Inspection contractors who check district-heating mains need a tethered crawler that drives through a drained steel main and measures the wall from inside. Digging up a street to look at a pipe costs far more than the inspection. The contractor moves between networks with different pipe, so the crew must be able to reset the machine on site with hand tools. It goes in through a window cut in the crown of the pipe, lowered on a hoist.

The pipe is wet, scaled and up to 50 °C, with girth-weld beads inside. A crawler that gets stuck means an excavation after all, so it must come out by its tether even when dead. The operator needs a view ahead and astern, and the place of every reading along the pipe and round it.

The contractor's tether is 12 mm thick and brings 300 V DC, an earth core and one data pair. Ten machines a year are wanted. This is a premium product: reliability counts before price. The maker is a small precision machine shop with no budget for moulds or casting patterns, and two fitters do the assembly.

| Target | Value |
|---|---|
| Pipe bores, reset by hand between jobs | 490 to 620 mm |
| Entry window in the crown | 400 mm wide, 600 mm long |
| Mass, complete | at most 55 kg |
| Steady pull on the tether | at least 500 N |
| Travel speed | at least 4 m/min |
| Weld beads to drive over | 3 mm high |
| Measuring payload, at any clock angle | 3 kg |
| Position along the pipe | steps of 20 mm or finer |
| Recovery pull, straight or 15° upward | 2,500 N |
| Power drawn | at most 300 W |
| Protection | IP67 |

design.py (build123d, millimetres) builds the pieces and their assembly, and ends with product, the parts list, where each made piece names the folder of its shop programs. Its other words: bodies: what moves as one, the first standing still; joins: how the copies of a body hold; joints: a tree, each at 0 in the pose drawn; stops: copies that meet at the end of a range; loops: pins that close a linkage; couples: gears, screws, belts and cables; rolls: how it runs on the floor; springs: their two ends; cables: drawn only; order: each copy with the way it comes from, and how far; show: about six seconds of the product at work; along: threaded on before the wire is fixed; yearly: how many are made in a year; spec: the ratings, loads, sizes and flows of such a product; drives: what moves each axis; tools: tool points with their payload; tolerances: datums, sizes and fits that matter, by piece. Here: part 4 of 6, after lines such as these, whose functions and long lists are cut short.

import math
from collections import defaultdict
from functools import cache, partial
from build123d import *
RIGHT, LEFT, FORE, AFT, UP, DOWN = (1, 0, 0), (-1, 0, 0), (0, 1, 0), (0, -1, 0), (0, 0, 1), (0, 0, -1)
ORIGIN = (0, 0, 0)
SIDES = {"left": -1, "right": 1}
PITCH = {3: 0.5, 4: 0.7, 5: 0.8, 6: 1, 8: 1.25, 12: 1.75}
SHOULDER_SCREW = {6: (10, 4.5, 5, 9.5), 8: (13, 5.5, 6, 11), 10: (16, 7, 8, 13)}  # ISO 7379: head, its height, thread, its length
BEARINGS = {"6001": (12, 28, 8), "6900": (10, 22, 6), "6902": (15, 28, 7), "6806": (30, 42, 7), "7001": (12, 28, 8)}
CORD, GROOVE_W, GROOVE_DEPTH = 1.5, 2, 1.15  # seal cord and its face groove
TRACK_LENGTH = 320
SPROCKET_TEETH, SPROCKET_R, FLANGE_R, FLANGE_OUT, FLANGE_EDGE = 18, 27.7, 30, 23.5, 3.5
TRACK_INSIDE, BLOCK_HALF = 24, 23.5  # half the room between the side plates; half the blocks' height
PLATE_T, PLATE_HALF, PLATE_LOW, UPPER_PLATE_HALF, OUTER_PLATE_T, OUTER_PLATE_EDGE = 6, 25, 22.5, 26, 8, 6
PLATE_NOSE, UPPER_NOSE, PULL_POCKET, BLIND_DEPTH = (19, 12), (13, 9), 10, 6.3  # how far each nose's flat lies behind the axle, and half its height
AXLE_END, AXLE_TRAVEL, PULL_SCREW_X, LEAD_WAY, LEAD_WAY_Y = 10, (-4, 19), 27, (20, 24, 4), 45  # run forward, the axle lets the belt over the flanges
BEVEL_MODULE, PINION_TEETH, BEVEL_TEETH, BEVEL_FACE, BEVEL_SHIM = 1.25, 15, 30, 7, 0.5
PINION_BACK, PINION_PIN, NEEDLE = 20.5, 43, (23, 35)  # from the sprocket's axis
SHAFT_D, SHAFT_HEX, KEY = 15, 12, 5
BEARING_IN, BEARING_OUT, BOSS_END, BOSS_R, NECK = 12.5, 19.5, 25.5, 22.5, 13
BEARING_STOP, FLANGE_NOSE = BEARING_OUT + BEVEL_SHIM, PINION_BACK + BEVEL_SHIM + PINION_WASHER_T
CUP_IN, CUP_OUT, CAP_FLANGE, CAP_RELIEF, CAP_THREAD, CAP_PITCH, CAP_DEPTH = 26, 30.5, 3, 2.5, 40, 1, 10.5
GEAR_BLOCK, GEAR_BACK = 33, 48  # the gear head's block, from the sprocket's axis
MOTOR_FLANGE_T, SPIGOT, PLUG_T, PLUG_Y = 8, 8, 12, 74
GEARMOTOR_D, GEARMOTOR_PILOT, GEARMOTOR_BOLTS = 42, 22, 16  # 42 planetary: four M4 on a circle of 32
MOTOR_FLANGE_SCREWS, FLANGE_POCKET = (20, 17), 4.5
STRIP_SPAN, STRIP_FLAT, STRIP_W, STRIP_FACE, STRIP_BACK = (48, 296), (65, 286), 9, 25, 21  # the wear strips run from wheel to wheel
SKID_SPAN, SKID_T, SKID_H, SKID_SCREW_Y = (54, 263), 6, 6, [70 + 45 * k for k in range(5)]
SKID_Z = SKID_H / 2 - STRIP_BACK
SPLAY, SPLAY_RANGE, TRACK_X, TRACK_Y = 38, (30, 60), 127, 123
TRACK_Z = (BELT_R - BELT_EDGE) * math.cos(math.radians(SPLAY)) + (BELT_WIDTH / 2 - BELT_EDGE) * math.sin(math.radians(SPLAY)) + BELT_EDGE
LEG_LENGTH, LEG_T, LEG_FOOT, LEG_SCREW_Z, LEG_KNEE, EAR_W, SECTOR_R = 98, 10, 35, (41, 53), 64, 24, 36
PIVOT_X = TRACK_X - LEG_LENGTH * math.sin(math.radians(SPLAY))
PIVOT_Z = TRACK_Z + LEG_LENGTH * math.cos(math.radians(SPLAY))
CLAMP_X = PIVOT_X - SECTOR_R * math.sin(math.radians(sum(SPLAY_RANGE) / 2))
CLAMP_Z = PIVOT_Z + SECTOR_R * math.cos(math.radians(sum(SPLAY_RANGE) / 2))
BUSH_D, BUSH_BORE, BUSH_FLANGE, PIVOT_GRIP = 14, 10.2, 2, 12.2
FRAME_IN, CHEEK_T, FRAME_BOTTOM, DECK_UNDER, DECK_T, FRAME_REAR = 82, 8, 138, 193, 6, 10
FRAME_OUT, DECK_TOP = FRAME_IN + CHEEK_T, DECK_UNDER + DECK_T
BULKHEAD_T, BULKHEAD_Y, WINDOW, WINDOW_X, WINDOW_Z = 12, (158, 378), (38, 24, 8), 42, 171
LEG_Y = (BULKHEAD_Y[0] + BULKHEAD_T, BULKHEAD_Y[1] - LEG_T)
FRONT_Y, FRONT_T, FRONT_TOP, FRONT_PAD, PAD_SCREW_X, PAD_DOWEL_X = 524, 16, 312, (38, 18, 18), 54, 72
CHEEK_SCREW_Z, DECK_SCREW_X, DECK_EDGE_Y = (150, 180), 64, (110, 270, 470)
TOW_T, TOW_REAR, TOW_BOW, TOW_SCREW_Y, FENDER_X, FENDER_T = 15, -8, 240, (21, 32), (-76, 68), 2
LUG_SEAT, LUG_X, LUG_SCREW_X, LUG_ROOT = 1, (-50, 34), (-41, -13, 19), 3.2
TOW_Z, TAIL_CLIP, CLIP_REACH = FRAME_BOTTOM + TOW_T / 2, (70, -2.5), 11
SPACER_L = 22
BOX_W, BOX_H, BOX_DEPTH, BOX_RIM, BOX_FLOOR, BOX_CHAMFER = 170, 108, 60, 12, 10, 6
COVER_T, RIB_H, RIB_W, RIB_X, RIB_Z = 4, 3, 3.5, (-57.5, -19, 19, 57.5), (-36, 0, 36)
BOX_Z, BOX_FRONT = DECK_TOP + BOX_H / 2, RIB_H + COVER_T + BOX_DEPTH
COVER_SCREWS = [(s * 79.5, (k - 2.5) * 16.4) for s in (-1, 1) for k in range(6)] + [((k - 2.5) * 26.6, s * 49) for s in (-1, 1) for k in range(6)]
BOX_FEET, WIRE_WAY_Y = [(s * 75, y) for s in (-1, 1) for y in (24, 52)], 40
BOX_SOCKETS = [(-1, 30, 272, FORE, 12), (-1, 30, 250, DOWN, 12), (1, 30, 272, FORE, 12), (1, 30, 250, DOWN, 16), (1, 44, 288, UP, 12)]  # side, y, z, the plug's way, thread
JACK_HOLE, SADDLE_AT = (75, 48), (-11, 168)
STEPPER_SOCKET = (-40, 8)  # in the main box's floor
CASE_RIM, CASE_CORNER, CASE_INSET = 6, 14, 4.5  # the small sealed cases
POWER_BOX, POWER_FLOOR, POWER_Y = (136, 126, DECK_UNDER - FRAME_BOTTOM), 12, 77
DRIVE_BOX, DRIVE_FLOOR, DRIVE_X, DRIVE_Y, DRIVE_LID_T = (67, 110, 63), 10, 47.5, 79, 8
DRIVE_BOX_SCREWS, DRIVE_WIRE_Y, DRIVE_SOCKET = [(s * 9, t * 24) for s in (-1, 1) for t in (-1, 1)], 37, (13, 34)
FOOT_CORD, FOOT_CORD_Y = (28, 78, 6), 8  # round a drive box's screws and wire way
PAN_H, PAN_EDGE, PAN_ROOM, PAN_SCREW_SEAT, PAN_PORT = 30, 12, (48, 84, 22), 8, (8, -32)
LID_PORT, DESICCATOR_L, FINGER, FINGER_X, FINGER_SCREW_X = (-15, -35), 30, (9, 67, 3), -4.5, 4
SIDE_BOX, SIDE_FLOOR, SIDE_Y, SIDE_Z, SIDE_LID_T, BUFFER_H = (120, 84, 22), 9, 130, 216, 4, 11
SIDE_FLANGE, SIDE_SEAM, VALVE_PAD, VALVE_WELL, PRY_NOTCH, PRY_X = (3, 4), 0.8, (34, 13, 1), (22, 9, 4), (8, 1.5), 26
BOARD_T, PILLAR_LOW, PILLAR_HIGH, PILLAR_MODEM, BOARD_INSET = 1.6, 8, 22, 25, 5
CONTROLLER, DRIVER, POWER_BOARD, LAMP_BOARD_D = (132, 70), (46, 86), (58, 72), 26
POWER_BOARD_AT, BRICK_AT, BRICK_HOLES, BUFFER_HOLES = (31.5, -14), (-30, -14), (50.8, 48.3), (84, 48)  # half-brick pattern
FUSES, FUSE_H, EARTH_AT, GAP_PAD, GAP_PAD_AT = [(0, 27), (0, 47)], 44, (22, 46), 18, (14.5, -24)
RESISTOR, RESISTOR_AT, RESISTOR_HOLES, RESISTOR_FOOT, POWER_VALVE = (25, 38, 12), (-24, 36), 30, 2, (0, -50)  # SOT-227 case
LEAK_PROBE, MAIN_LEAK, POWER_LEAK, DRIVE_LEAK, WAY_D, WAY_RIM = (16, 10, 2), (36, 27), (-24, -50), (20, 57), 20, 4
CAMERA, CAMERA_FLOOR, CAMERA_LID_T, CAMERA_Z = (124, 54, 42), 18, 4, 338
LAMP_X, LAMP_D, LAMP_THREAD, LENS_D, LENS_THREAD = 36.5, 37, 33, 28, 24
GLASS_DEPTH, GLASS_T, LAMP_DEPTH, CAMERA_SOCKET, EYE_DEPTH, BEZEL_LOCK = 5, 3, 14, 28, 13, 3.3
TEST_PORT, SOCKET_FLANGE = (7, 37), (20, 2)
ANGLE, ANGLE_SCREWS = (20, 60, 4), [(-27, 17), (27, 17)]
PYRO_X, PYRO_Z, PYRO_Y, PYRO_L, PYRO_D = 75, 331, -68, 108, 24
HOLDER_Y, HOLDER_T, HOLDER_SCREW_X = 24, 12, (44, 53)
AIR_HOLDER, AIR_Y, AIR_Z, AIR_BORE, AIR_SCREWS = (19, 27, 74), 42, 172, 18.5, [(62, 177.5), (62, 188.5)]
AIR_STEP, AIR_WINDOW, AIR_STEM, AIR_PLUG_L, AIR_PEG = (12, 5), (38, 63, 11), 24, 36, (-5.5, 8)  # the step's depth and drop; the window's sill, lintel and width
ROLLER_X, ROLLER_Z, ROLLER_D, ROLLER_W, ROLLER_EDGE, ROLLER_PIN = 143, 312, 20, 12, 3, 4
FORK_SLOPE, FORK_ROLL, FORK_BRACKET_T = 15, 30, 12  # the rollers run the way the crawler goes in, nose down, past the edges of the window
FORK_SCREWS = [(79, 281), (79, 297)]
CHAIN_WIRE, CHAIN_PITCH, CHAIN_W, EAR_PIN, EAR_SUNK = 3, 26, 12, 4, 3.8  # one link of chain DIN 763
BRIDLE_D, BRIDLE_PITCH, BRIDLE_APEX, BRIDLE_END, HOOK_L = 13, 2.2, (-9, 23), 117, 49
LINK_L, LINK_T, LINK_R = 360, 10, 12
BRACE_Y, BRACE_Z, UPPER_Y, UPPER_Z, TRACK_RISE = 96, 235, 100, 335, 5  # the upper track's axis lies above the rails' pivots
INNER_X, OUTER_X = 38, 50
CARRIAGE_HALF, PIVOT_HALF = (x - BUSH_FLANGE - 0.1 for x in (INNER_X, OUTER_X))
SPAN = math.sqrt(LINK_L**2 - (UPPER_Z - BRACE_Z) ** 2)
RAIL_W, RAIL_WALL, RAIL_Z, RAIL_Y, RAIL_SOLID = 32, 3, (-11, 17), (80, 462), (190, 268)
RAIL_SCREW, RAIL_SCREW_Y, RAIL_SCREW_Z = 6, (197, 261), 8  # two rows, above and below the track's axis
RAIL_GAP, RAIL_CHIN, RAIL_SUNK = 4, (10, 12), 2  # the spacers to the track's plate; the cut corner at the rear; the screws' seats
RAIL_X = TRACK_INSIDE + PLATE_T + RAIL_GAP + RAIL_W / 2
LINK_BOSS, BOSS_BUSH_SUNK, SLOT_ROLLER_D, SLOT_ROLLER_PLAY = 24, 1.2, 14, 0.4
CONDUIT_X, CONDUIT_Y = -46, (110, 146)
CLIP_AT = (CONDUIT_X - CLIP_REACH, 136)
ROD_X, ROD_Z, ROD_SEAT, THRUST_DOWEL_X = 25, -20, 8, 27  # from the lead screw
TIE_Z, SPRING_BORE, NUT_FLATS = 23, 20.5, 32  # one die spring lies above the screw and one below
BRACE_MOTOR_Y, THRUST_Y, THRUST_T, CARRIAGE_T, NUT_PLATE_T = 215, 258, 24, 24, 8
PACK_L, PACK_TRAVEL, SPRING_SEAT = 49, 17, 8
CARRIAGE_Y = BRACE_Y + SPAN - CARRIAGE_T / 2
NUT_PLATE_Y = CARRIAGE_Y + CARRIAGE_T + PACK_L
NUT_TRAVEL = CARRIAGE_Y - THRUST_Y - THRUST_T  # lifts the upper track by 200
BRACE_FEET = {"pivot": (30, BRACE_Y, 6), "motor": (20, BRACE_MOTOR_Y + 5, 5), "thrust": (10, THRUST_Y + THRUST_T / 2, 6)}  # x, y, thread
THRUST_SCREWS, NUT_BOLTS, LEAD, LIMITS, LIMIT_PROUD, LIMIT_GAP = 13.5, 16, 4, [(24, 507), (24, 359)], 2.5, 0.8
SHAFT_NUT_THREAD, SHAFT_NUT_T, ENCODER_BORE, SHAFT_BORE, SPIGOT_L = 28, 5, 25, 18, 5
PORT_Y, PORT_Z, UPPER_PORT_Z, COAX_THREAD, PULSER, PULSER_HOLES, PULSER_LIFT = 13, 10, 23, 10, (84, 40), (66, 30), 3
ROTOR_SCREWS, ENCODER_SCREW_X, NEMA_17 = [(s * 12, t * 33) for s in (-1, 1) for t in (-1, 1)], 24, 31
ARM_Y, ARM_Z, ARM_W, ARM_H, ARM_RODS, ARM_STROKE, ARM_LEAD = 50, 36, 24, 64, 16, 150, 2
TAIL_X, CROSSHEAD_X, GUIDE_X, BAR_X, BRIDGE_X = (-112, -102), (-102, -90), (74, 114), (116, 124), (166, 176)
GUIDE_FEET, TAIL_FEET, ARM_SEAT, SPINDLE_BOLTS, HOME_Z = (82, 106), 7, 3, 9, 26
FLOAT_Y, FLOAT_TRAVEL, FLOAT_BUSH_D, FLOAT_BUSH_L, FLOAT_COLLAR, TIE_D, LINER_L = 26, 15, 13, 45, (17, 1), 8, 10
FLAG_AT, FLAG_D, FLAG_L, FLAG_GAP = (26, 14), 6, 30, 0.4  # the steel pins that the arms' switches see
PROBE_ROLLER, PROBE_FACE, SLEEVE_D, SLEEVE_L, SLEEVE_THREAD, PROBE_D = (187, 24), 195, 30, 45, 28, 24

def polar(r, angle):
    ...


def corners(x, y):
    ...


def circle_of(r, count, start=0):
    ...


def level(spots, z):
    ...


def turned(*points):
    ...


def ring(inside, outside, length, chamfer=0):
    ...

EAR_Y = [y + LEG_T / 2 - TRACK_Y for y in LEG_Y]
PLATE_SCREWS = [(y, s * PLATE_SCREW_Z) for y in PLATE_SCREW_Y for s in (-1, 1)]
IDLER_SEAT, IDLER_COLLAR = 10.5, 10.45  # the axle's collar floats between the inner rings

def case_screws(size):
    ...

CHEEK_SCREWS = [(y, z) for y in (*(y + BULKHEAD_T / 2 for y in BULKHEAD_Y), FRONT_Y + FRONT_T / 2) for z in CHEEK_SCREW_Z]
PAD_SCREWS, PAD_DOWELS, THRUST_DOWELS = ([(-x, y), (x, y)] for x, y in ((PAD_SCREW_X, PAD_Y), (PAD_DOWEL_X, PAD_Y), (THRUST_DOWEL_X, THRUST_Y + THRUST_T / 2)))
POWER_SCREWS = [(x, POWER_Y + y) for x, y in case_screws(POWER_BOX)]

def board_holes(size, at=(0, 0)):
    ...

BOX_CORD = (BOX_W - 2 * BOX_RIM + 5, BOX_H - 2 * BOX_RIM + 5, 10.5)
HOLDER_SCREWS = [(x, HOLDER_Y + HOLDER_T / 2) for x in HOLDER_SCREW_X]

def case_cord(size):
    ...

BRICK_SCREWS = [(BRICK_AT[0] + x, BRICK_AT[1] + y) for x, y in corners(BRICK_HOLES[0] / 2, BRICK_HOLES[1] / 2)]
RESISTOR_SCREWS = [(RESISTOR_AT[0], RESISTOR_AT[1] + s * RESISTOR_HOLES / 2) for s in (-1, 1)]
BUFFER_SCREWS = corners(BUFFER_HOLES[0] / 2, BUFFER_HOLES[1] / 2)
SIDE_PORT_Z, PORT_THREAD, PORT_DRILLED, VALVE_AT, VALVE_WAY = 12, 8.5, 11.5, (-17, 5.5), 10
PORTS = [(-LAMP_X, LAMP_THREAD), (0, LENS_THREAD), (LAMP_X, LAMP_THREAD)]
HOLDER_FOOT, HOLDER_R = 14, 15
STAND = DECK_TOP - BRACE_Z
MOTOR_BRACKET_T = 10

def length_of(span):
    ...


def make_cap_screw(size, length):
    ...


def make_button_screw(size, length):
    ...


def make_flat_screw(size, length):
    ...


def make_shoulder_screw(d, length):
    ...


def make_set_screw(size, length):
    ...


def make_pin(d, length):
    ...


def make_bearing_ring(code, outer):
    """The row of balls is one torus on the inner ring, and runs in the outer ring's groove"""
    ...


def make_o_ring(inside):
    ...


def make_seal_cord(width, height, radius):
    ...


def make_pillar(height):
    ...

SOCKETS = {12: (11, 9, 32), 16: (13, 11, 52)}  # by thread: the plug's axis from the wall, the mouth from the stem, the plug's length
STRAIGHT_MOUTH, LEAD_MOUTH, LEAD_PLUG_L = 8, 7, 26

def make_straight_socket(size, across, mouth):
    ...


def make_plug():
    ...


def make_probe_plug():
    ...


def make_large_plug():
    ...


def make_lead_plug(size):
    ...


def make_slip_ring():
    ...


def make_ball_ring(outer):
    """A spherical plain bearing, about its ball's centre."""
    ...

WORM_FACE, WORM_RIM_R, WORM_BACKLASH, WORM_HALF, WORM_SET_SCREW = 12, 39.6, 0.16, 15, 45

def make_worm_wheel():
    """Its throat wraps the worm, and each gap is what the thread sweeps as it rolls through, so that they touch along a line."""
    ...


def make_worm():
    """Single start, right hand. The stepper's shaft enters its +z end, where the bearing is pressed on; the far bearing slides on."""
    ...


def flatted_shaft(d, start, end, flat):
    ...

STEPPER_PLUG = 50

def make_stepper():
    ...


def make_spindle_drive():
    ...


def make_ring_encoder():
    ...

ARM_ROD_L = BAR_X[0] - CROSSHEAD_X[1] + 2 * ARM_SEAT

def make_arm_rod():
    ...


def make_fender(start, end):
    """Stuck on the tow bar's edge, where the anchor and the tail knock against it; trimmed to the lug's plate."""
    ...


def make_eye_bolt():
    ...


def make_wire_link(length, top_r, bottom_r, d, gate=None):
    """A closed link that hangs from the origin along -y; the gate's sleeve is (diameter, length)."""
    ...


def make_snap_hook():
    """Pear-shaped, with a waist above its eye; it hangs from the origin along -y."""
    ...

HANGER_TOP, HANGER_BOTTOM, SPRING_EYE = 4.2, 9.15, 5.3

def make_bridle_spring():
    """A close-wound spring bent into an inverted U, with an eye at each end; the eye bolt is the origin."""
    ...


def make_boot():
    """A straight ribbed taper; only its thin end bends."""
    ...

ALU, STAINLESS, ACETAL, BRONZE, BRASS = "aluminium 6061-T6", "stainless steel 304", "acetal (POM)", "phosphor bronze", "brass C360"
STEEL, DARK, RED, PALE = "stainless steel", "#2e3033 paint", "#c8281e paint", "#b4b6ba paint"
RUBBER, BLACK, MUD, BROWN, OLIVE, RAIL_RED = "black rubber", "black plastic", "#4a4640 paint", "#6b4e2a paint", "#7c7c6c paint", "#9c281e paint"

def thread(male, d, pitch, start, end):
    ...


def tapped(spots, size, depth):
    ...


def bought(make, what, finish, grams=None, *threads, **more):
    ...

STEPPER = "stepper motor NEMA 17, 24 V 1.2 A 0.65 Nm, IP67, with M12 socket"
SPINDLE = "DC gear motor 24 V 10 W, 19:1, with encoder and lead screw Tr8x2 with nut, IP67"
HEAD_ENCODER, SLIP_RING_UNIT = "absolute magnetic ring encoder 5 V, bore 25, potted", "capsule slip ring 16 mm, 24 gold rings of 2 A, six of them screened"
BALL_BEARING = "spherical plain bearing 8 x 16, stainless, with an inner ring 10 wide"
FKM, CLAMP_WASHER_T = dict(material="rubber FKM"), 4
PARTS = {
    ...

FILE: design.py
    "Tail socket": bought(partial(make_straight_socket, 16, 19, STRAIGHT_MOUTH), "panel socket M16, 300 V 5 A, four poles and leading earth, IP68", "nickel", 18, thread(True, 16, 1.5, 0, -6), thread(False, 16, 1, STRAIGHT_MOUTH, STRAIGHT_MOUTH - 6.5)),
    "Lead socket": bought(partial(make_straight_socket, 8, 10, LEAD_MOUTH), "panel socket M8, 8 poles, keyed, IP68", "nickel", 5, thread(True, 8, 1, 0, -6), thread(False, 8, 1, LEAD_MOUTH, LEAD_MOUTH - 6.5)),
    "Coaxial socket": bought(partial(make_straight_socket, COAX_THREAD, 12, LEAD_MOUTH), "coaxial panel socket M10, 50 ohm, 1500 V, IP68", "nickel", 8, thread(True, COAX_THREAD, 1, 0, -6), thread(False, COAX_THREAD, 1, LEAD_MOUTH, LEAD_MOUTH - 6.5)),
    "Coaxial plug": bought(partial(make_lead_plug, COAX_THREAD), "coaxial cable plug M10, 50 ohm, 1500 V, IP68", "nickel", 12, thread(True, COAX_THREAD, 1, 0, -6)),
    "Large plug": bought(make_large_plug, "cable plug M16, 19 poles, keyed, IP68", "nickel", 35, thread(True, 16, 1, 0, -6)),
    "Tail plug": bought(make_large_plug, "cable plug M16, 300 V 5 A, four poles and leading earth, IP68", "nickel", 35, thread(True, 16, 1, 0, -6)),
    "Lead plug": bought(partial(make_lead_plug, 8), "cable plug M8, 8 poles, keyed, IP68", BLACK, 6, thread(True, 8, 1, 0, -6)),
    "Socket insert": bought(partial(turned, (0, -18), (6.97, -18, 0.5), (6.97, 0), (9.9, 0), (9.9, 2), (0, 2)), "keyed connector insert 14 mm, pins, 300 V 5 A, four poles and leading earth with shell clip", BLACK, 8),
    "Plug insert": bought(partial(turned, (0, 0), (6.97, 0), (6.97, 10, 0.5), (0, 10)), "keyed connector insert 14 mm, sockets, 300 V 5 A, four poles and leading earth", BLACK, 5),
    "Tail relief": bought(partial(turned, (5, -3.5), (6.5, -3.5), (6.5, 0), (7.5, 0), (6.5, 18), (5, 18)), "bend relief sleeve for 10 mm cable", "#8e8c88 rubber", 3, material="rubber"),
    "Anchor ball": bought(partial(make_ball_ring, False), BALL_BEARING, STEEL, 6),
    "Anchor ball seat": bought(partial(make_ball_ring, True), BALL_BEARING, STEEL, 4),
    "Plug": bought(make_plug, "cable plug M12, keyed, IP68", BLACK, 14, thread(True, 12, 1, 0, -6)),
    "Camera": bought(partial(turned, (0, -7), (7, -7), (7, 0), (11, 0), (11, 20, 1), (0, 20)), "video camera module 24 V 1 W with M14 lens barrel", BLACK, 25, thread(True, 14, 1, 0, -7)),
    "Lamp window": bought(partial(turned, (0, 0), (15.75, 0), (15.75, GLASS_T), (0, GLASS_T)), "toughened glass disc 31.5 x 3", "clear", 6, material="glass"),
    "Lens window": bought(partial(turned, (0, 0), (11.25, 0), (11.25, GLASS_T), (0, GLASS_T)), "toughened glass disc 22.5 x 3", "clear", 3, material="glass"),
    "Pyrometer window": bought(partial(turned, (0, 0), (10.9, 0), (10.9, 2), (0, 2)), "germanium window 21.8 x 2", "#3a403c plastic", 4, material="glass"),
    "Pyrometer": bought(partial(turned, (0, -54), (9, -54), (9, 6, 0.5), (6, 6), (6, -0.5), (0, -0.5)), "infrared thermometer M18, 24 V", "blackened steel", 70, thread(True, 18, 1, -54, 0), thread(False, 12, 1, 6, -0.5)),
    "Air probe": bought(partial(turned, (0, -33), (3, -33, 1), (3, -10), (4, -10), (4, 0), (5.5, 0), (5.5, 2.5, 0.4), (4, 2.5), (4, AIR_STEM + 6, 0.5), (0, AIR_STEM + 6)), "humidity and temperature probe M8, 24 V", STEEL, 20,
                        thread(True, 8, 1, 0, -10), thread(True, 8, 1, AIR_STEM, AIR_STEM + 6)),
    "Probe plug": bought(make_probe_plug, "cable socket M8, 4 poles, keyed, IP68", BLACK, 8, thread(False, 8, 1, 0, 6)),
    "Eye bolt": bought(make_eye_bolt, "eye bolt M4x8, stainless", STEEL, 4, thread(True, 4, 0.7, 0, -8)),
    "Hanger link": bought(partial(make_wire_link, HANGER_TOP + math.hypot(*BRIDLE_APEX) + HANGER_BOTTOM, 8.8, 8.8, 4, (7, 10)), "quick link 4 mm, stainless", STEEL, 12),
    "Bridle spring": bought(make_bridle_spring, "extension spring 13 x 2 x 230, stainless, with eyes", STEEL, 90),
    "Snap hook": bought(make_snap_hook, "snap hook 4 x 50, stainless", STEEL, 12),
    "Collar link": bought(partial(make_wire_link, CHAIN_PITCH + CHAIN_WIRE, *[(CHAIN_W - CHAIN_WIRE) / 2] * 2, CHAIN_WIRE), "welded chain link DIN 763 3 x 26, stainless", STEEL, 4),
    "Left fender": bought(partial(make_fender, FENDER_X[0] + 0.3, LUG_X[0] + 4), "self-adhesive polyurethane strip 15 x 2, 30 long", "#d8bc20 rubber", 1, material="TPU"),
    "Right fender": bought(partial(make_fender, LUG_X[1] - 4, FENDER_X[1] - 0.3), "self-adhesive polyurethane strip 15 x 2, 38 long", "#d8bc20 rubber", 1, material="TPU"),
    "Boot": bought(make_boot, "ribbed bend relief for 12 mm cable", "#3c78d2 rubber", 35, material="rubber"),
    "Stepper": bought(make_stepper, STEPPER, "black paint", 550, *tapped(corners(NEMA_17 / 2, NEMA_17 / 2), 3, 5), thread(False, 12, 1, (21, 0, STEPPER_PLUG), (14.5, 0, STEPPER_PLUG))),
    "Stepper shaft": bought(partial(flatted_shaft, 5, -24, 10, 18), STEPPER, "steel", 5),
    "Worm wheel": bought(make_worm_wheel, "throated worm wheel, module 1.25, 60 teeth, face 12, bronze CuSn12, bore 30 with keyway, matched to its worm", "bronze", 440, material=BRONZE),
    "Worm": bought(make_worm, "worm shaft, module 1.25, one start, 42CrMo4, flanks induction-hardened to 55 HRC and ground, ends machined", "steel", 135, thread(False, 4, 0.7, (6.5, 0, WORM_SET_SCREW), (2.5, 0, WORM_SET_SCREW))),
    "Head encoder": bought(make_ring_encoder, HEAD_ENCODER, "#1c5030 plastic", 12),
    "Head encoder ring": bought(partial(ring, ENCODER_BORE + 0.05, 37, 5.5), HEAD_ENCODER, "steel", 16),
    "Slip ring": bought(make_slip_ring, SLIP_RING_UNIT, BLACK, 22),
    "Slip ring rotor": bought(partial(make_pin, 7, 15), SLIP_RING_UNIT, BLACK, 4),
    "Slip ring sleeve": bought(partial(ring, 6.8, SHAFT_BORE + 0.2, 6, 0.5), "rubber drive sleeve 7 x 18 x 6", RUBBER, 2, material="rubber"),
    "Spindle drive": bought(make_spindle_drive, SPINDLE, "black paint", 130, *tapped([(0, s * SPINDLE_BOLTS) for s in (-1, 1)], 3, -7)),
    "Spindle": bought(partial(turned, (0, -5), (4, -5), (4, GUIDE_X[0] - TAIL_X[0] - 1, 0.8), (0, GUIDE_X[0] - TAIL_X[0] - 1)), SPINDLE, STEEL, 60),
    "Spindle nut": bought(partial(turned, (4.05, -11), (7, -11), (7, 0), (9, 0), (9, GUIDE_X[0] - ARM_STROKE - CROSSHEAD_X[1]), (4.05, GUIDE_X[0] - ARM_STROKE - CROSSHEAD_X[1])), SPINDLE, "bronze", 30, thread(True, 14, 1, 0, -11)),
    "Arm rod": bought(make_arm_rod, "stainless shaft 10 h6 x 212, both ends tapped M5", STEEL, 125, thread(False, 5, 0.8, 0, 13), thread(False, 5, 0.8, ARM_ROD_L, ARM_ROD_L - 13)),
    "Arm bush": bought(partial(ring, 10.06, 12.05, 15), "wrapped plain bearing 10x12x15, PTFE on bronze", "bronze", 4),
    "Float liner": bought(partial(ring, TIE_D + 0.04, TIE_D + 2.05, LINER_L), "wrapped plain bearing 8x10x10, PTFE on bronze", "bronze", 2),
    "Float flag": bought(partial(make_pin, FLAG_D, FLAG_L), "dowel pin ISO 8734 6x30, martensitic stainless steel", STEEL, 7),
    "Home flag": bought(partial(make_pin, FLAG_D, length_of(CROSSHEAD_X)), "dowel pin ISO 8734 6x12, martensitic stainless steel", STEEL, 3),
    "Probe": bought(partial(turned, (0, 0), (PROBE_D / 2, 0), (PROBE_D / 2, 39, 1), (0, 39)), "EMAT thickness probe 24 mm with ceramic face and coiled coaxial lead, 1500 V", "#d8d4c8 plastic", 110),
}
SCREW_KINDS = {"Cap screw": (make_cap_screw, "ISO4762"), "Cover screw": (make_cap_screw, "ISO4762"), "Pull screw": (make_cap_screw, "ISO4762"), "Button screw": (make_button_screw, "ISO7380"), "Flat screw": (make_flat_screw, "ISO10642"), "Set screw": (make_set_screw, "ISO4026")}


def listed(name, part):
    PARTS.setdefault(name, part)
    return name


def screw(size, length, kind="Cap screw"):
    make, standard = SCREW_KINDS[kind]
    return listed(f"{kind} M{size}x{length}", bought(partial(make, size, length), f"{standard} M{size}x{length}", "blackened steel" if kind in ("Cover screw", "Pull screw") else STEEL, material=STAINLESS))


def shoulder_screw(d, length):
    _, _, size, long = SHOULDER_SCREW[d]
    grip = length + 0.2 * (d == 10)
    return listed(f"Shoulder screw {d}x{length}", bought(partial(make_shoulder_screw, d, length), f"shoulder screw ISO 7379 {d}x{length} M{size}, stainless", STEEL, None, thread(True, size, PITCH[size], -grip, -grip - long), material=STAINLESS))


def pin(d, length):
    return listed(f"Pin {d}x{length}", bought(partial(make_pin, d, length), f"ISO2338 {d}x{length}", STEEL, material=STAINLESS))


def o_ring(inside):
    return listed(f"O-ring {inside}", bought(partial(make_o_ring, inside), f"ORING {inside}x{CORD}", RUBBER, **FKM))


def pillar(height):
    return listed(f"Pillar M3x{height}", bought(partial(make_pillar, height), f"hexagon pillar M3x{height}, male-female", "brass", None, thread(True, 3, 0.5, 0, -5), thread(False, 3, 0.5, height, height - 6), material=BRASS))


def seal_cord(name, line):
    return listed(f"{name} seal", bought(partial(make_seal_cord, *line), f"endless seal cord {CORD} mm FKM, {line[0]} x {line[1]}", RUBBER, **FKM))


@cache
def shape(name):
    return PARTS[name][0]()


# ---- Where each copy lies, and the order in which they go together

places, bodies, named = defaultdict(list), defaultdict(list, frame=[]), {}
joins, joints, stops, loops, couples, springs, drives = [], [], [], [], [], [], []
CORD_SEAT = GROOVE_DEPTH - CORD / 2 + 0.1  # from a sealing face to its cord's middle


def frame_at(spot, z=UP, x=None):
    return Plane(spot, x_dir=x, z_dir=z).location


def times(way, factor):
    return tuple(v * factor for v in way)


class Kit:
    """A sub-assembly with a frame of its own."""

    def __init__(self, name, body="frame", frame=Location()):
        self.name, self.body, self.frame, self.steps = name, body, frame, []

    def aside(self, name, frame=Location(), body=None):
        return Kit(f"{self.name} {name}", body or self.body, self.frame * frame)

    def within(self, frame, body=None):
        """The same sub-assembly, seen from another frame."""
        view = Kit(self.name, body or self.body, self.frame * frame)
        view.steps = self.steps
        return view

    def point(self, spot):
        return [round(v, 4) for v in (self.frame * Pos(*spot)).position]

    def way(self, direction):
        return [round(v, 6) for v in ((self.frame * Pos(*direction)).position - self.frame.position).normalized()]

    def place(self, piece, spot=ORIGIN, z=UP, x=None, body=None):
        places[piece].append(self.frame * frame_at(spot, z, x))
        bodies[body or self.body].append(copy := f"{piece}-{len(places[piece])}")
        return copy

    def step(self, copies, way, then=None, **how):
        """then: (distance, direction) where the way in has a corner."""
        if then:
            how["path"] = [list(times(self.way(way), then[0])), list(times(self.way(then[1]), 800))]
        elif any("put" in step for step in self.steps) and "in_place" not in how:
            how = {"from": self.way(way), "travel": 800, **how}
        self.steps.append({"put": copies, **how})
        return copies

    def put(self, piece, spot=ORIGIN, z=UP, x=None, way=None, body=None, join=None, **how):
        copy = self.step([self.place(piece, spot, z, x, body)], way or z, **how)[0]
        if join:
            joins.append([copy, *join])
        return copy

    def many(self, piece, spots, z, body=None, **how):
        return self.step([self.place(piece, spot, z, body=body) for spot in spots], z, **how)

    def take(self, kit, way, **how):
        self.steps.append({"group": kit.name, "steps": kit.steps})
        self.step([f"@{kit.name}"], way, **how)

    def bearing(self, code, spot, z, way, inner, outer):
        """Both rings; inner and outer are the bodies that carry them."""
        kind, play = ("angular contact", "") if code == "7001" else ("deep-groove", " C3")
        what = "{} ball bearing {} 2RS{}, stainless, {}x{}x{}".format(kind, code, play, *BEARINGS[code])
        rings = [listed(f"Bearing {code} {side}", bought(partial(make_bearing_ring, code, side == "outer"), what, "steel")) for side in ("inner", "outer")]
        return self.step([self.place(piece, spot, z, body=body) for piece, body in zip(rings, (inner, outer))], way)

    def joint(self, name, kind, on, moves, spot, axis, **more):
        joints.append({"name": name, "type": kind, "on": on, "moves": moves, "at": self.point(spot), "axis": self.way(axis), **more})


def press(copy, *others):
    joins.extend([copy, other, "press"] for other in others)

def build_track_drive(track, side):
    """Gear head, gearmotor, tube and sprockets.

    The shims behind the two outer rings set the bevel wheel by their share and the shaft's end play by their sum; the pinion's shim sets the pinion.
    """
    body, shaft_body, pinion_body = track.body, f"{side} sprockets", f"{side} pinion"
    kit = track.within(frame_at((0, TRACK_LENGTH, 0), RIGHT, AFT))
    head = kit.put("Gear head", x=RIGHT)
    kit.put("Bevel shim", (0, 0, BEARING_OUT), way=DOWN)
    spindle = kit.aside("shaft", body=shaft_body)
    shaft = spindle.put("Output shaft", x=FORE)
    spindle.put("Bevel key", (0, SHAFT_D / 2 - 3, -BEARING_IN / 2), FORE, UP, join=(shaft, "press"))
    wheel = spindle.put("Bevel wheel", z=DOWN, x=FORE)
    for s in (-1, 1):
        press(shaft, spindle.bearing("6902", (0, 0, s * BEARING_IN), (0, 0, s), (0, 0, s), shaft_body, body)[0])
    kit.take(spindle, DOWN)
    end = kit.aside("cap")
    cap = end.put("Bearing cap", (0, 0, -BOSS_END))
    end.put("Bevel shim", (0, 0, -BEARING_STOP))
    end.put(o_ring(38), (0, 0, CAP_FLANGE - BOSS_END + 1.4), in_place="opened")
    kit.take(end, DOWN)
    for s, seat_ in ((1, head), (-1, cap)):
        press(seat_, kit.put("Shaft seal", (0, 0, s * (BOSS_END - 5)), (0, 0, s)))

    motor = kit.aside("motor", frame_at(ORIGIN, RIGHT, UP))
    face = GEAR_BACK + MOTOR_FLANGE_T + SPIGOT
    unit = motor.step([motor.place("Track gearmotor", (0, 0, face), x=RIGHT), motor.place("Track gearmotor shaft", (0, 0, face), x=RIGHT, body=pinion_body)], UP)
    nose = motor.aside("flange")
    press(nose.put("Motor flange", (0, 0, GEAR_BACK), x=RIGHT), nose.put("Needle bush", (0, 0, NEEDLE[0]), way=DOWN))
    motor.take(nose, DOWN)
    motor.many(screw(4, 20), level(circle_of(GEARMOTOR_BOLTS, 4), GEAR_BACK + 4.5), DOWN)
    motor.put(o_ring(40.5), (0, 0, GEAR_BACK + MOTOR_FLANGE_T + 3.5), in_place="opened")
    gear = motor.aside("pinion", body=pinion_body)
    pinion = gear.put("Bevel pinion", x=RIGHT)
    gear.put("Pinion shim", (0, 0, PINION_BACK))
    gear.put("Pinion washer", (0, 0, PINION_BACK + BEVEL_SHIM), body=body)
    motor.take(gear, DOWN)
    press(motor.put("Spring pin", (-6, 0, PINION_PIN), RIGHT, body=pinion_body), unit[1])
    kit.put(o_ring(42), (GEAR_BACK - CORD_SEAT, 0, 0), RIGHT)
    kit.take(motor, RIGHT)
    axial = kit.within(frame_at(ORIGIN, RIGHT, UP))
    axial.many(screw(4, 12), level(corners(*MOTOR_FLANGE_SCREWS), GEAR_BACK + MOTOR_FLANGE_T - FLANGE_POCKET), UP)
    axial.put("Motor tube", (0, 0, GEAR_BACK + MOTOR_FLANGE_T + 0.5))
    plug = axial.aside("plug", frame_at((0, 0, TRACK_LENGTH - PLUG_Y), DOWN, RIGHT))
    plug.put("End plug", x=RIGHT)
    plug.put(o_ring(40.5), (0, 0, PLUG_T + 3.5), in_place="opened")
    plug.put("Gland", z=DOWN)
    axial.take(plug, UP)

    sprockets = []
    for s in (-1, 1):
        sprockets.append(kit.put("Sprocket", z=(0, 0, s), x=FORE, body=shaft_body))
        kit.put("Sprocket washer", (0, 0, s * CUP_OUT), (0, 0, s), body=shaft_body)
        kit.put(screw(4, 12, "Flat screw"), (0, 0, s * (CUP_OUT + 3)), (0, 0, s), body=shaft_body)
    track.joint(f"{side} drive", "hinge", body, shaft_body, (0, TRACK_LENGTH, 0), LEFT)
    track.joint(f"{side} pinion", "hinge", body, pinion_body, (0, TRACK_LENGTH - GEAR_BLOCK, 0), FORE)
    couples.append({"follows": f"{side} pinion", "drive": f"{side} drive", "ratio": BEVEL_TEETH / PINION_TEETH, "between": [pinion, wheel]})
    # The motor could give 14 Nm; its driver stops at 10, to spare the bevels. Without power the gearing turns back, so that the tether rolls the crawler out.
    drives.append({"joint": f"{side} drive", "by": unit, "rated": 8, "peak": 10, "speed": 150})
    return sprockets[0]


def build_idler(track, side):
    kit, turning = track.aside("idler", frame_at(ORIGIN, RIGHT, FORE)), f"{side} idler"
    idler = kit.put("Idler", body=turning)
    kit.put("Idler axle", x=RIGHT)
    for s in (-1, 1):
        _, outer = kit.bearing("6001", (0, 0, s * IDLER_SEAT), (0, 0, s), (0, 0, s), track.body, turning)
        press(idler, outer, kit.put("Idler seal", (0, 0, s * (FLANGE_OUT - 5)), (0, 0, s), body=turning))
    track.take(kit, LEFT)
    track.joint(turning, "hinge", track.body, turning, ORIGIN, LEFT)
    return idler


def build_track(side, frame):
    upper = side == "upper"
    kit, nose = Kit(f"{side} track", f"{side} track", frame), (UPPER_NOSE if upper else PLATE_NOSE)[0]
    sprocket, out = build_track_drive(kit, side), TRACK_INSIDE + PLATE_T
    fixing = {s: (screw(5, 16, "Flat screw"), s * (TRACK_INSIDE + OUTER_PLATE_T)) if s == SIDES.get(side) else (screw(5, 16, "Button screw"), s * out) for s in (-1, 1)}
    for s in (1, -1):
        wall, way = kit.aside(f"wall {s}"), (s, 0, 0)
        if upper:
            plate = wall.put("Upper side plate", (s * TRACK_INSIDE, 0, 0), way, FORE)
        elif s == SIDES[side]:
            plate = wall.put(f"{side.title()} outer plate", (s * TRACK_INSIDE, 0, 0), way, FORE)
        else:
            plate = wall.put("Side plate", (min(s * TRACK_INSIDE, s * out), 0, 0), RIGHT, FORE)
        for piece, width in (("Skid", SKID_T), ("Wear strip", STRIP_W)):
            wall.put(piece, (min(s * TRACK_INSIDE, s * (TRACK_INSIDE - width)), 0, 0), RIGHT, FORE, way=times(way, -1))
        if s == -SIDES.get(side, 0):
            wall.put("Plate lining", (min(s * TRACK_INSIDE, s * out), LEAD_WAY_Y, 0), RIGHT, FORE, way=way, join=(plate, "glue"))
        wall.many(screw(3, PLATE_T + SKID_T, "Button screw"), [(s * out, y, SKID_Z) for y in SKID_SCREW_Y], way)
        kit.take(wall, way)
        kit.many(fixing[s][0], [(fixing[s][1], y, z) for y, z in PLATE_SCREWS], way)
        if s == 1:
            idler = build_idler(kit, side)
            belt = kit.put("Belt", x=RIGHT, in_place="wound")  # endless: laid over the flanges from the open side, with the axle run forward
    kit.many(screw(3, 20 if upper else 25, "Pull screw"), [(s * PULL_SCREW_X, -nose, 0) for s in (-1, 1)], AFT)
    couples.append({"follows": f"{side} idler", "drive": f"{side} drive", "between": [idler, sprocket], "belt": belt})
    for y, s in zip(EAR_Y * (not upper), (1, -1)):
        limb = kit.aside(f"leg {s}")
        leg = named[side, s] = limb.put("Leg", (0, y + LEG_T / 2, LEG_LENGTH), AFT, RIGHT)
        limb.put("Pivot bush", (0, y + s * LEG_T / 2, LEG_LENGTH), (0, s, 0), join=(leg, "press"))
        kit.take(limb, UP)
        for t in (-1, 1):
            kit.many(fixing[t][0], [(fixing[t][1], y, z) for z in LEG_SCREW_Z], (t, 0, 0))
    return kit


def lower_track_frame(s):
    return Pos(s * TRACK_X, TRACK_Y, TRACK_Z) * Rot(0, -s * SPLAY, 0)


def fit_lower_track(robot, side):
    s = SIDES[side]
    kit = build_track(side, lower_track_frame(s))
    robot.take(kit, kit.way(DOWN))
    for face, way in ((LEG_Y[0], 1), (BULKHEAD_Y[1], -1)):
        robot.put(shoulder_screw(10, 12), (s * PIVOT_X, face + way * PIVOT_GRIP, PIVOT_Z), (0, way, 0), then=(40, DOWN))
        washer = robot.put("Clamp washer", (s * CLAMP_X, face + way * LEG_T, CLAMP_Z), (0, way, 0), then=(40, DOWN))
        clamp = robot.put(screw(8, 25), (s * CLAMP_X, face + way * (LEG_T + CLAMP_WASHER_T), CLAMP_Z), (0, way, 0), then=(40, DOWN))
    span = [angle - SPLAY for angle in SPLAY_RANGE]
    robot.joint(f"{side} splay", "hinge", "frame", kit.body, (s * PIVOT_X, LEG_Y[0], PIVOT_Z), (0, -s, 0), range=span, holds_by=[washer, named[side, -1]])
    stops.extend({"joint": f"{side} splay", "at": end, "between": [named[side, -1], clamp]} for end in span)


def on_screw(y):
    return frame_at((0, y, BRACE_Z), FORE, LEFT)


def brace_feet(robot, block, sealed=False):
    """sealed: the screws' heads lie inside the power box."""
    x, y, size = BRACE_FEET[block]
    if sealed:
        robot.many("Sealing washer", [(s * x, y, DECK_UNDER) for s in (-1, 1)], DOWN)
    robot.many(screw(size, 16), [(s * x, y, DECK_UNDER - 1 * sealed) for s in (-1, 1)], DOWN)


def fit_brace_drive(robot):
    thrust = robot.aside("thrust block", on_screw(THRUST_Y))
    block = thrust.put("Thrust block", x=RIGHT)
    lead = thrust.put("Lead screw", x=FORE, body="lead screw")
    for z in (8, 0):
        thrust.bearing("7001", (0, 0, z), UP, DOWN, "lead screw", "frame")  # slip fits, clamped by the nut and the cap
    thrust.put("Lock nut", z=DOWN, body="lead screw")
    thrust.put("Thrust cap", z=DOWN, x=RIGHT)
    thrust.many(screw(4, 10), level(corners(THRUST_SCREWS, THRUST_SCREWS), -3), DOWN)
    press(block, *thrust.many(pin(4, 12), [(s * THRUST_DOWEL_X, STAND + 6, THRUST_T / 2) for s in (-1, 1)], AFT))
    robot.take(thrust, UP)
    brace_feet(robot, "thrust")

    motor = robot.aside("brace motor", on_screw(BRACE_MOTOR_Y))
    unit = motor.step([motor.place("Brace gearmotor", z=DOWN, x=RIGHT), motor.place("Brace gearmotor shaft", z=DOWN, x=FORE, body="lead screw")], UP)
    motor.put("Motor bracket", x=RIGHT)
    motor.many(screw(4, 16), level(circle_of(GEARMOTOR_BOLTS, 4, 45), MOTOR_BRACKET_T), UP)
    motor.put("Coupling", (0, 0, 11), x=FORE, body="lead screw")
    motor.put(screw(4, 6, "Set screw"), (0, 9.5, 16), FORE, body="lead screw")
    robot.take(motor, AFT)
    brace_feet(robot, "motor")
    robot.within(on_screw(BRACE_MOTOR_Y)).put(screw(4, 6, "Set screw"), (0, 9.5, 31), FORE, body="lead screw")
    robot.within(on_screw(BRACE_Y)).put("Pivot block", x=RIGHT, way=FORE)
    brace_feet(robot, "pivot", sealed=True)
    robot.many("Guide rod", [(s * ROD_X, THRUST_Y + THRUST_T - ROD_SEAT, BRACE_Z + ROD_Z) for s in (-1, 1)], FORE)

    slide, plate_z = robot.aside("carriage", on_screw(CARRIAGE_Y), "carriage"), CARRIAGE_T + PACK_L
    carriage = slide.put("Carriage", x=RIGHT)
    press(carriage, *slide.many("Carriage bush", [(s * ROD_X, ROD_Z, 2) for s in (-1, 1)], UP))
    for s in (-1, 1):
        foot = (0, s * TIE_Z, CARRIAGE_T - SPRING_SEAT)
        springs.append({"copy": slide.put("Die spring", foot), "from": ["carriage", slide.point(foot)], "to": ["brace nut", slide.point((0, s * TIE_Z, plate_z))]})
    plate = slide.put("Nut plate", (0, 0, plate_z), x=RIGHT, body="brace nut")
    ties = slide.many(shoulder_screw(8, PACK_L + SPRING_SEAT + NUT_PLATE_T), [(0, s * TIE_Z, plate_z + NUT_PLATE_T) for s in (-1, 1)], UP)
    nut = slide.put("Lead nut", (0, 0, plate_z + NUT_PLATE_T), x=RIGHT, body="brace nut")
    slide.many(screw(4, 12), level(circle_of(NUT_BOLTS, 4, 45), plate_z + NUT_PLATE_T + 6), UP, "brace nut")
    robot.take(slide, FORE)

    robot.joint("brace", "slide", "frame", "carriage", (0, CARRIAGE_Y, BRACE_Z), AFT, range=[0, NUT_TRAVEL])
    robot.joint("lead screw", "hinge", "frame", "lead screw", (0, THRUST_Y, BRACE_Z), FORE)
    robot.joint("spring pack", "slide", "carriage", "brace nut", (0, NUT_PLATE_Y, BRACE_Z), AFT, range=[0, PACK_TRAVEL])
    couples.append({"follows": "lead screw", "drive": "brace", "ratio": 360 / LEAD, "between": [lead, nut], "unit": True})  # the screw moves the nut, and the carriage follows within the springs' travel
    stops.extend([{"joint": "brace", "at": NUT_TRAVEL, "between": [carriage, block]}, {"joint": "spring pack", "at": 0, "between": [ties[0], plate]}, {"joint": "spring pack", "at": PACK_TRAVEL, "between": [carriage, nut]}])
    # The driver's current limit sets the force, and springs, screw and pivots share one line. In a bore of 500, with the friction of rods, slots and pivots, 700 N at the nut
    # press the crown with 300 N and leave the springs 20 mm of give there; 1000 N press it with 460 and leave 13 (8 in a bore of 560). The pack goes solid at 1550 N.
    drives.append({"joint": "brace", "by": unit, "rated": 1000, "peak": 1400, "speed": 9})


def fit_scissors(robot):
    rise, foot = UPPER_Z - BRACE_Z, BRACE_Y + SPAN
    middle = (BRACE_Y + SPAN / 2, BRACE_Z + rise / 2)
    for side, s in SIDES.items():
        way, back = (s, 0, 0), (-s, 0, 0)
        inner, outer = robot.aside(f"{side} inner link", body="inner links"), robot.aside(f"{side} outer link", body="outer links")
        bar, proud = inner.put("Inner link", (s * INNER_X, foot, BRACE_Z), way, (0, -SPAN, rise)), LINK_BOSS - BOSS_BUSH_SUNK
        press(bar, *inner.many("Pivot bush", [(s * INNER_X, foot, BRACE_Z), (s * (INNER_X + BOSS_BUSH_SUNK), BRACE_Y, UPPER_Z)], back), inner.put("Pivot bush", (s * (INNER_X + proud), BRACE_Y, UPPER_Z), way))
        robot.take(inner, way)
        robot.put(shoulder_screw(10, 12), (s * (CARRIAGE_HALF + PIVOT_GRIP), foot, BRACE_Z), way, body="carriage")
        bar = outer.put("Outer link", (min(s * OUTER_X, s * (OUTER_X + LINK_T)), BRACE_Y, BRACE_Z), RIGHT, (0, SPAN, rise))
        press(bar, *outer.many("Pivot bush", [(s * OUTER_X, BRACE_Y, BRACE_Z), (s * OUTER_X, *middle)], back))
        robot.take(outer, way)
        robot.put(shoulder_screw(10, 12), (s * (PIVOT_HALF + PIVOT_GRIP), BRACE_Y, BRACE_Z), way)
        robot.put(shoulder_screw(10, 12), (s * (INNER_X + LINK_T + PIVOT_GRIP), *middle), way, body="inner links")
        channel = robot.aside(f"{side} rail", body="upper track")
        rail = channel.put("Rail", (s * RAIL_X, BRACE_Y, UPPER_Z), x=FORE)
        slider = channel.put("Inner roller", (s * (RAIL_X - RAIL_W / 2), foot, UPPER_Z), way, body="slot rollers", then=(RAIL_WALL + 1, DOWN))
        channel.put("Outer roller", (s * (RAIL_X + RAIL_W / 2), foot, UPPER_Z), back, body="slot rollers", then=(RAIL_WALL + 1, DOWN))
        robot.take(channel, UP)
        robot.put(pin(10, 32), (s * (RAIL_X - RAIL_W / 2), foot, UPPER_Z), way, body="outer links", join=(bar, "press"))
        robot.put(pin(10, 32), (s * (RAIL_X - RAIL_W / 2), BRACE_Y, UPPER_Z), way, body="upper track", join=(rail, "press"))
    robot.take(build_track("upper", Pos(0, UPPER_Y, UPPER_Z + TRACK_RISE) * Rot(0, 180, 0)), UP)
    cradle, top = robot.within(Location(), "upper track"), UPPER_Z + RAIL_Z[1]
    rows = [UPPER_Z + TRACK_RISE + t * RAIL_SCREW_Z for t in (-1, 1)]
    for s in (-1, 1):
        for y, way, then in zip(RAIL_SCREW_Y, (UP, FORE), (None, (20, UP))):  # the front pair goes round a skid's screw
            cradle.step([cradle.place("Rail spacer", (s * (TRACK_INSIDE + PLATE_T), y, z), (s, 0, 0)) for z in rows], way, then)
            cradle.many(screw(RAIL_SCREW, 40), [(s * (RAIL_X + RAIL_W / 2 - RAIL_SUNK), y, z) for z in rows], (s, 0, 0))  # 8 Nm; the faces under heads and spacers are masked from the paint
    conduit = cradle.put("Conduit", (CONDUIT_X, CONDUIT_Y[0], top + 5), FORE, way=UP)
    cradle.put("Conduit clip", (CONDUIT_X, CLIP_AT[1], top + 5), AFT, RIGHT, way=UP, join=(conduit, "clamp"))
    cradle.put(screw(3, 4, "Button screw"), (*CLIP_AT, top + 0.8))
    robot.joint("inner links", "hinge", "carriage", "inner links", (0, foot, BRACE_Z), LEFT)
    robot.joint("outer links", "hinge", "frame", "outer links", (0, BRACE_Y, BRACE_Z), RIGHT)
    robot.joint("cradle", "hinge", "inner links", "upper track", (0, BRACE_Y, UPPER_Z), RIGHT)
    robot.joint("slot rollers", "hinge", "outer links", "slot rollers", (0, foot, UPPER_Z), RIGHT)
    loops.append({"between": ["inner links", "outer links"], "at": [0, *middle], "axis": list(RIGHT)})
    loops.append({"between": ["upper track", "slot rollers"], "type": "slot", "at": [0, foot, UPPER_Z], "axis": list(RIGHT), "along": list(FORE)})
    stops.append({"joint": "brace", "at": 0, "between": [slider, rail]})


def fit_front_plate(robot):
    kit = robot.aside("front plate", frame_at((0, FRONT_Y, 0), FORE, LEFT))
    plate = named["front plate"] = kit.put("Front plate", x=RIGHT)
    kit.put("Pivot bush", (0, BRACE_Z, 0), DOWN, join=(plate, "press"))
    robot.take(kit, FORE)
    press(plate, *robot.many(pin(5, 16), level(PAD_DOWELS, DECK_TOP - 16), UP))
    robot.many(screw(5, 16), level(PAD_SCREWS, DECK_TOP), UP)


def stack_boards(kit, floor, size, at, *boards, high=PILLAR_HIGH):
    z, spots = floor, board_holes(size, at)
    for piece, height in zip(boards, (PILLAR_LOW, high)):
        kit.many(pillar(height), level(spots, z), UP)
        kit.put(piece, (*at, z + height), x=RIGHT)
        z += height + BOARD_T
    kit.many(screw(3, 6), level(spots, z), UP)


def lay_cord(kit, name, size):
    kit.put(seal_cord(name, case_cord(size)), (0, 0, size[2] - CORD_SEAT), x=RIGHT)


POWER_FRAME, MAIN_FRAME = Pos(0, POWER_Y, FRAME_BOTTOM), frame_at((0, BOX_FRONT, BOX_Z), AFT, RIGHT)
DRIVE_FRAMES = {side: frame_at((s * DRIVE_X, DRIVE_Y, FRAME_BOTTOM), DOWN, LEFT) for side, s in SIDES.items()}


def fit_power_box(robot):
    """It is wired on the bench; its leads go up through the deck and down through its floor, into boxes that are still open."""
    kit = robot.aside("power box", POWER_FRAME)
    box = named["power box"] = kit.put("Power box", x=RIGHT)
    kit.put("Converter brick", (*BRICK_AT, POWER_FLOOR), x=RIGHT)
    kit.many(screw(3, 20), level(BRICK_SCREWS, POWER_FLOOR + 14), UP)
    kit.put("Brake resistor", (*RESISTOR_AT, POWER_FLOOR), x=RIGHT)
    kit.many(screw(4, 8), level(RESISTOR_SCREWS, POWER_FLOOR + RESISTOR_FOOT), UP)
    kit.put("Leak probe", (*POWER_LEAK, POWER_FLOOR), x=RIGHT, join=(box, "glue"))
    kit.many("Fuse holder", level(FUSES, 0), DOWN)
    kit.put("Test valve", (*POWER_VALVE, 0), DOWN, FORE)
    for s, piece in ((-1, "Gland"), (1, "Tail socket")):
        kit.put(piece, (s * WINDOW_X, POWER_BOX[1] / 2, WINDOW_Z - FRAME_BOTTOM), FORE, RIGHT)
    kit.put("Earth lug", (*EARTH_AT, POWER_FLOOR), x=RIGHT)
    kit.put(screw(4, 6), (*EARTH_AT, POWER_FLOOR + 1))
    kit.put("Gap pad", (*GAP_PAD_AT, POWER_FLOOR), x=RIGHT, join=(box, "glue"))
    stack_boards(kit, POWER_FLOOR, POWER_BOARD, POWER_BOARD_AT, "Power board")
    lay_cord(kit, "Power box", POWER_BOX)
    robot.take(kit, DOWN)
    robot.many(screw(4, 60), level(POWER_SCREWS[:2], FRAME_BOTTOM), DOWN)
    robot.many(screw(4, 16, "Flat screw"), level(POWER_SCREWS[2:], DECK_TOP), UP)


def fit_plug(kit, spot, out, mouth, size=12, piece=None):
    at, reach, _ = SOCKETS[size]
    kit.put(piece or ("Plug" if size == 12 else "Large plug"), tuple(Vector(spot) + Vector(out) * at + Vector(mouth) * reach), mouth, then=(7, out))


def fit_socket(kit, spot, out, mouth, size=12, plugged=True):
    kit.put("Angle socket" if size == 12 else "Large angle socket", spot, out, mouth)
    if plugged:
        fit_plug(kit, spot, out, mouth, size)


def fit_drive_box(robot, side):
    kit, height = robot.within(DRIVE_FRAMES[side]), DRIVE_BOX[2]
    box = kit.aside(f"{side} drive box")
    case = box.put(f"{side.title()} drive box", x=RIGHT)
    box.put("Leak probe", (DRIVE_BOX[0] / 2 - CASE_RIM, *DRIVE_LEAK), LEFT, FORE, way=UP, join=(case, "glue"))  # at the lid, which is the lowest place
    box.put(seal_cord("Drive box foot", FOOT_CORD), (0, FOOT_CORD_Y, CORD_SEAT), x=RIGHT, way=DOWN)
    for s in (-1, 1):
        port = (s * DRIVE_SOCKET[0], DRIVE_BOX[1] / 2, DRIVE_SOCKET[1]), FORE, UP
        box.put("Motor socket", *port)
        fit_plug(box, *port, 16, "Motor plug")
    kit.take(box, UP)
    kit.many(screw(4, 16), level(DRIVE_BOX_SCREWS, DRIVE_FLOOR), UP)
    stack_boards(kit, DRIVE_FLOOR, DRIVER, (0, 0), "Driver board", "Driver board")
    lay_cord(kit, "Drive box", DRIVE_BOX)
    lid, seat_at, port = ("Drive pan", PAN_SCREW_SEAT, (*PAN_PORT, height + PAN_H)) if side == "left" else ("Drive lid", DRIVE_LID_T, (*LID_PORT, height + DRIVE_LID_T))
    kit.put(lid, (0, 0, height), x=RIGHT)
    kit.many(screw(4, 16), level(case_screws(DRIVE_BOX), height + seat_at), UP)
    kit.put("Desiccator", port, x=RIGHT)
    if side == "right":
        edge = kit.within(frame_at((FINGER_X, -DRIVE_BOX[1] / 2 - PRY_NOTCH[1], height + DRIVE_LID_T / 2), AFT, LEFT))
        edge.put("Cable finger", x=RIGHT)
        edge.many(screw(3, 8, "Button screw"), [(s * FINGER_SCREW_X, 0, FINGER[2]) for s in (-1, 1)], UP)


MAIN_PORTS = [((s * BOX_W / 2, y, z), (s, 0, 0), mouth, size) for s, y, z, mouth, size in BOX_SOCKETS]


def fit_main_box(robot):
    kit = robot.aside("main box", MAIN_FRAME)
    upright = kit.within(kit.frame.inverse())
    box = kit.put("Main box", x=RIGHT)
    kit.put("Leak probe", (MAIN_LEAK[0], BOX_RIM - BOX_H / 2, MAIN_LEAK[1]), FORE, RIGHT, way=UP, join=(box, "glue"))
    kit.put("Way sleeve", (0, GROOVE_DEPTH - BOX_H / 2, BOX_FRONT - WIRE_WAY_Y), FORE, way=AFT, join=(box, "glue"))  # its rim keeps water on the probe and off the converter
    for port in MAIN_PORTS:
        fit_socket(upright, *port, plugged=False)
    fit_socket(kit, (*STEPPER_SOCKET, 0), DOWN, LEFT)
    kit.put(o_ring(22), (0, CORD_SEAT - BOX_H / 2, BOX_FRONT - WIRE_WAY_Y), AFT)
    for side, s in SIDES.items():
        x, z = polar(1, FORK_SLOPE)
        guard = upright.aside(f"{side} guard", frame_at((s * ROLLER_X, BOX_FRONT + FORK_BRACKET_T / 2, ROLLER_Z), (0, -s, 0), (s * x, 0, z)))
        bracket = guard.put("Fork bracket", x=RIGHT)
        fork = guard.aside("fork", Rot(-s * FORK_ROLL, 0, 0) * frame_at(ORIGIN, RIGHT, DOWN))
        arm = fork.put("Guard fork", x=RIGHT, join=(bracket, "press"))
        fork.put("Guard roller", z=FORE, way=UP, body=f"{side} guard roller")
        fork.put(pin(ROLLER_PIN, 20), (0, -10, 0), FORE, join=(arm, "press"))
        fork.joint(f"{side} guard roller", "hinge", "frame", f"{side} guard roller", ORIGIN, FORE)
        guard.take(fork, RIGHT)
        upright.take(guard, FORE)
        upright.many(screw(5, 20), [(s * x, BOX_FRONT + FORK_BRACKET_T, z) for x, z in FORK_SCREWS], FORE)
    robot.take(kit, UP)
    robot.many(screw(5, 16), level(BOX_FEET, DECK_UNDER), DOWN)


def shut_main_box(robot):
    """The boards go in, and the cover on, once all leads have come up into the box."""
    kit = robot.within(MAIN_FRAME)
    stack_boards(kit, BOX_FLOOR, CONTROLLER, (0, 0), "Controller board", "Modem", high=PILLAR_MODEM)
    kit.put(seal_cord("Main box", BOX_CORD), (0, 0, BOX_DEPTH - CORD_SEAT), x=RIGHT)
    kit.put("Ribbed cover", (0, 0, BOX_DEPTH), x=RIGHT)
    kit.many(screw(3, 10, "Cover screw"), level(COVER_SCREWS, BOX_DEPTH + COVER_T), UP)
    for port in MAIN_PORTS:
        fit_plug(robot, *port)
    robot.put("Cable saddle", (SADDLE_AT[0], POWER_Y - POWER_BOX[1] / 2 - 6, SADDLE_AT[1]), LEFT, UP, way=AFT, join=(named["power box"], "glue"))


def build_camera(kit):
    """Housing, lamps and camera, shut by the lid; the windows look along -z."""
    kit.put("Camera housing", x=RIGHT)
    kit.put("Camera", (0, 0, CAMERA_FLOOR))
    for x, kind, seal in ((-LAMP_X, "Lamp", 28.5), (LAMP_X, "Lamp", 28.5), (0, "Lens", 19.5)):
        if x:
            kit.put("Lamp board", (x, 0, LAMP_DEPTH), DOWN, RIGHT)
            kit.put(screw(3, 6, "Button screw"), (x, 0, LAMP_DEPTH - BOARD_T), DOWN)
        kit.put(o_ring(seal), (x, 0, GLASS_DEPTH + GLASS_T + CORD_SEAT), DOWN)
        kit.put(f"{kind} window", (x, 0, GLASS_DEPTH), way=DOWN)
        kit.put(f"{kind} bezel", (x, 0, 0), DOWN)
    for x, thread_d in PORTS:
        length = 10 if x else 12
        kit.put(screw(3, length, "Set screw"), (x, thread_d / 2 + length, BEZEL_LOCK), FORE)
    kit.put("Port screw", (TEST_PORT[0], CAMERA[1] / 2, TEST_PORT[1]), FORE)
    lay_cord(kit, "Camera", CAMERA)
    kit.put("Camera lid", (0, 0, CAMERA[2]), x=RIGHT)


def fit_camera_socket(kit, mouth):
    port = (CAMERA[0] / 2, 0, CAMERA_SOCKET), RIGHT, mouth
    kit.put("Camera socket", *port)
    fit_plug(kit, *port)


def fit_rear_sensors(robot):
    top, back = BOX_Z + BOX_H / 2, CAMERA_LID_T + ANGLE[2]
    unit = robot.aside("rear camera")
    camera = unit.within(frame_at((0, -CAMERA[2], CAMERA_Z), FORE, LEFT))
    build_camera(camera)
    unit.put("Camera angle", (0, CAMERA_LID_T, top), x=RIGHT, way=FORE)
    camera.many(screw(4, 16), level(case_screws(CAMERA), CAMERA[2] + back), UP)
    named["eye"] = camera.put("Eye bolt", (0, -CAMERA[1] / 2, EYE_DEPTH), AFT, RIGHT)
    fit_camera_socket(camera, UP)
    robot.take(unit, UP)
    robot.many(screw(4, 10), level(ANGLE_SCREWS, top + ANGLE[2]), UP)

    robot.put("Tube holder", (PYRO_X, HOLDER_Y + HOLDER_T, PYRO_Z), AFT, RIGHT, way=UP)
    robot.many(screw(4, 20), level(HOLDER_SCREWS, top + HOLDER_FOOT), UP)
    kit = robot.aside("pyrometer", frame_at((PYRO_X, PYRO_Y, PYRO_Z), FORE))
    tube = kit.put("Pyrometer tube")
    kit.put("Pyrometer window", (0, 0, 1), way=DOWN, join=(tube, "glue"))
    kit.put("Pyrometer", (0, 0, PYRO_L))
    kit.put("Plug", (0, 0, PYRO_L + 6))
    robot.take(kit, AFT)
    robot.put(screw(4, 5, "Set screw"), (PYRO_X, HOLDER_Y + HOLDER_T / 2, PYRO_Z + PYRO_D / 2 + 4.98))


def fit_side_box(robot):
    kit, screws, top = robot.within(frame_at((FRAME_OUT + SPACER_L, SIDE_Y, SIDE_Z), RIGHT, FORE)), case_screws(SIDE_BOX), SIDE_BOX[2] + SIDE_LID_T
    box = kit.aside("side box")
    box.put("Side box", x=RIGHT)
    box.put("Buffer", (0, 0, SIDE_FLOOR), x=RIGHT)
    box.many(screw(3, 16, "Button screw"), level(BUFFER_SCREWS, SIDE_FLOOR + BUFFER_H), UP)
    box.many("Gland", [(SIDE_BOX[0] / 2, s * 14, SIDE_PORT_Z) for s in (-1, 1)], RIGHT)
    box.put("Sunk valve", (VALVE_WELL[2] - SIDE_BOX[0] / 2, *VALVE_AT), LEFT, FORE)
    lay_cord(box, "Side box", SIDE_BOX)
    box.put("Side lid", (0, 0, SIDE_BOX[2]), x=RIGHT)
    box.many(screw(4, 12, "Flat screw"), level(screws[2:], top), UP)
    kit.many("Spacer", level(screws[:2], -SPACER_L), UP)
    kit.take(box, UP)
    kit.many(screw(4, 55, "Flat screw"), level(screws[:2], top), UP)

def fit_cheeks(robot):
    for side, s in SIDES.items():
        robot.put(f"{side.title()} cheek", (min(s * FRAME_IN, s * FRAME_OUT), 0, 0), RIGHT, FORE, way=(s, 0, 0))
        robot.many(screw(6, 16), [(s * FRAME_OUT, y, z) for y, z in CHEEK_SCREWS], (s, 0, 0))
    robot.many(screw(4, 16), [(s * (FRAME_IN + CHEEK_T / 2), y, DECK_TOP) for s in (-1, 1) for y in DECK_EDGE_Y], UP)
    bar = robot.put("Tow bar", (0, 0, FRAME_BOTTOM), x=RIGHT, way=AFT)
    for side in SIDES:
        robot.put(f"{side.title()} fender", (0, 0, FRAME_BOTTOM), x=RIGHT, way=AFT, join=(bar, "glue"))
    for s in (-1, 1):
        robot.many(screw(5, 16, "Button screw"), [(s * FRAME_OUT, y, TOW_Z) for y in TOW_SCREW_Y], (s, 0, 0))
    robot.put("Conduit clip", (*TAIL_CLIP, FRAME_BOTTOM - 5), RIGHT, AFT, way=DOWN)
    robot.put(screw(3, 4, "Button screw"), (TAIL_CLIP[0], TAIL_CLIP[1] + CLIP_REACH, FRAME_BOTTOM - 0.8), DOWN)


AIR_X = -FRAME_OUT - SPACER_L - AIR_HOLDER[0] / 2


def fit_air_probe(robot):
    robot.many("Spacer", [(-FRAME_OUT, y, z) for y, z in AIR_SCREWS], LEFT)
    air = robot.aside("air probe", Pos(AIR_X, AIR_Y, AIR_Z))
    holder = air.put("Air probe holder", x=RIGHT)
    air.put(pin(4, 20), (*AIR_PEG, 6), DOWN, join=(holder, "press"))  # keeps the lead's loop from swinging out
    air.put("Air probe", (0, AIR_BORE, AIR_HOLDER[2]))
    air.put("Probe plug", (0, AIR_BORE, AIR_HOLDER[2] + AIR_STEM))
    robot.take(air, AFT)
    robot.many(screw(4, 45), [(AIR_X - AIR_HOLDER[0] / 2 + 4, y, z) for y, z in AIR_SCREWS], LEFT)
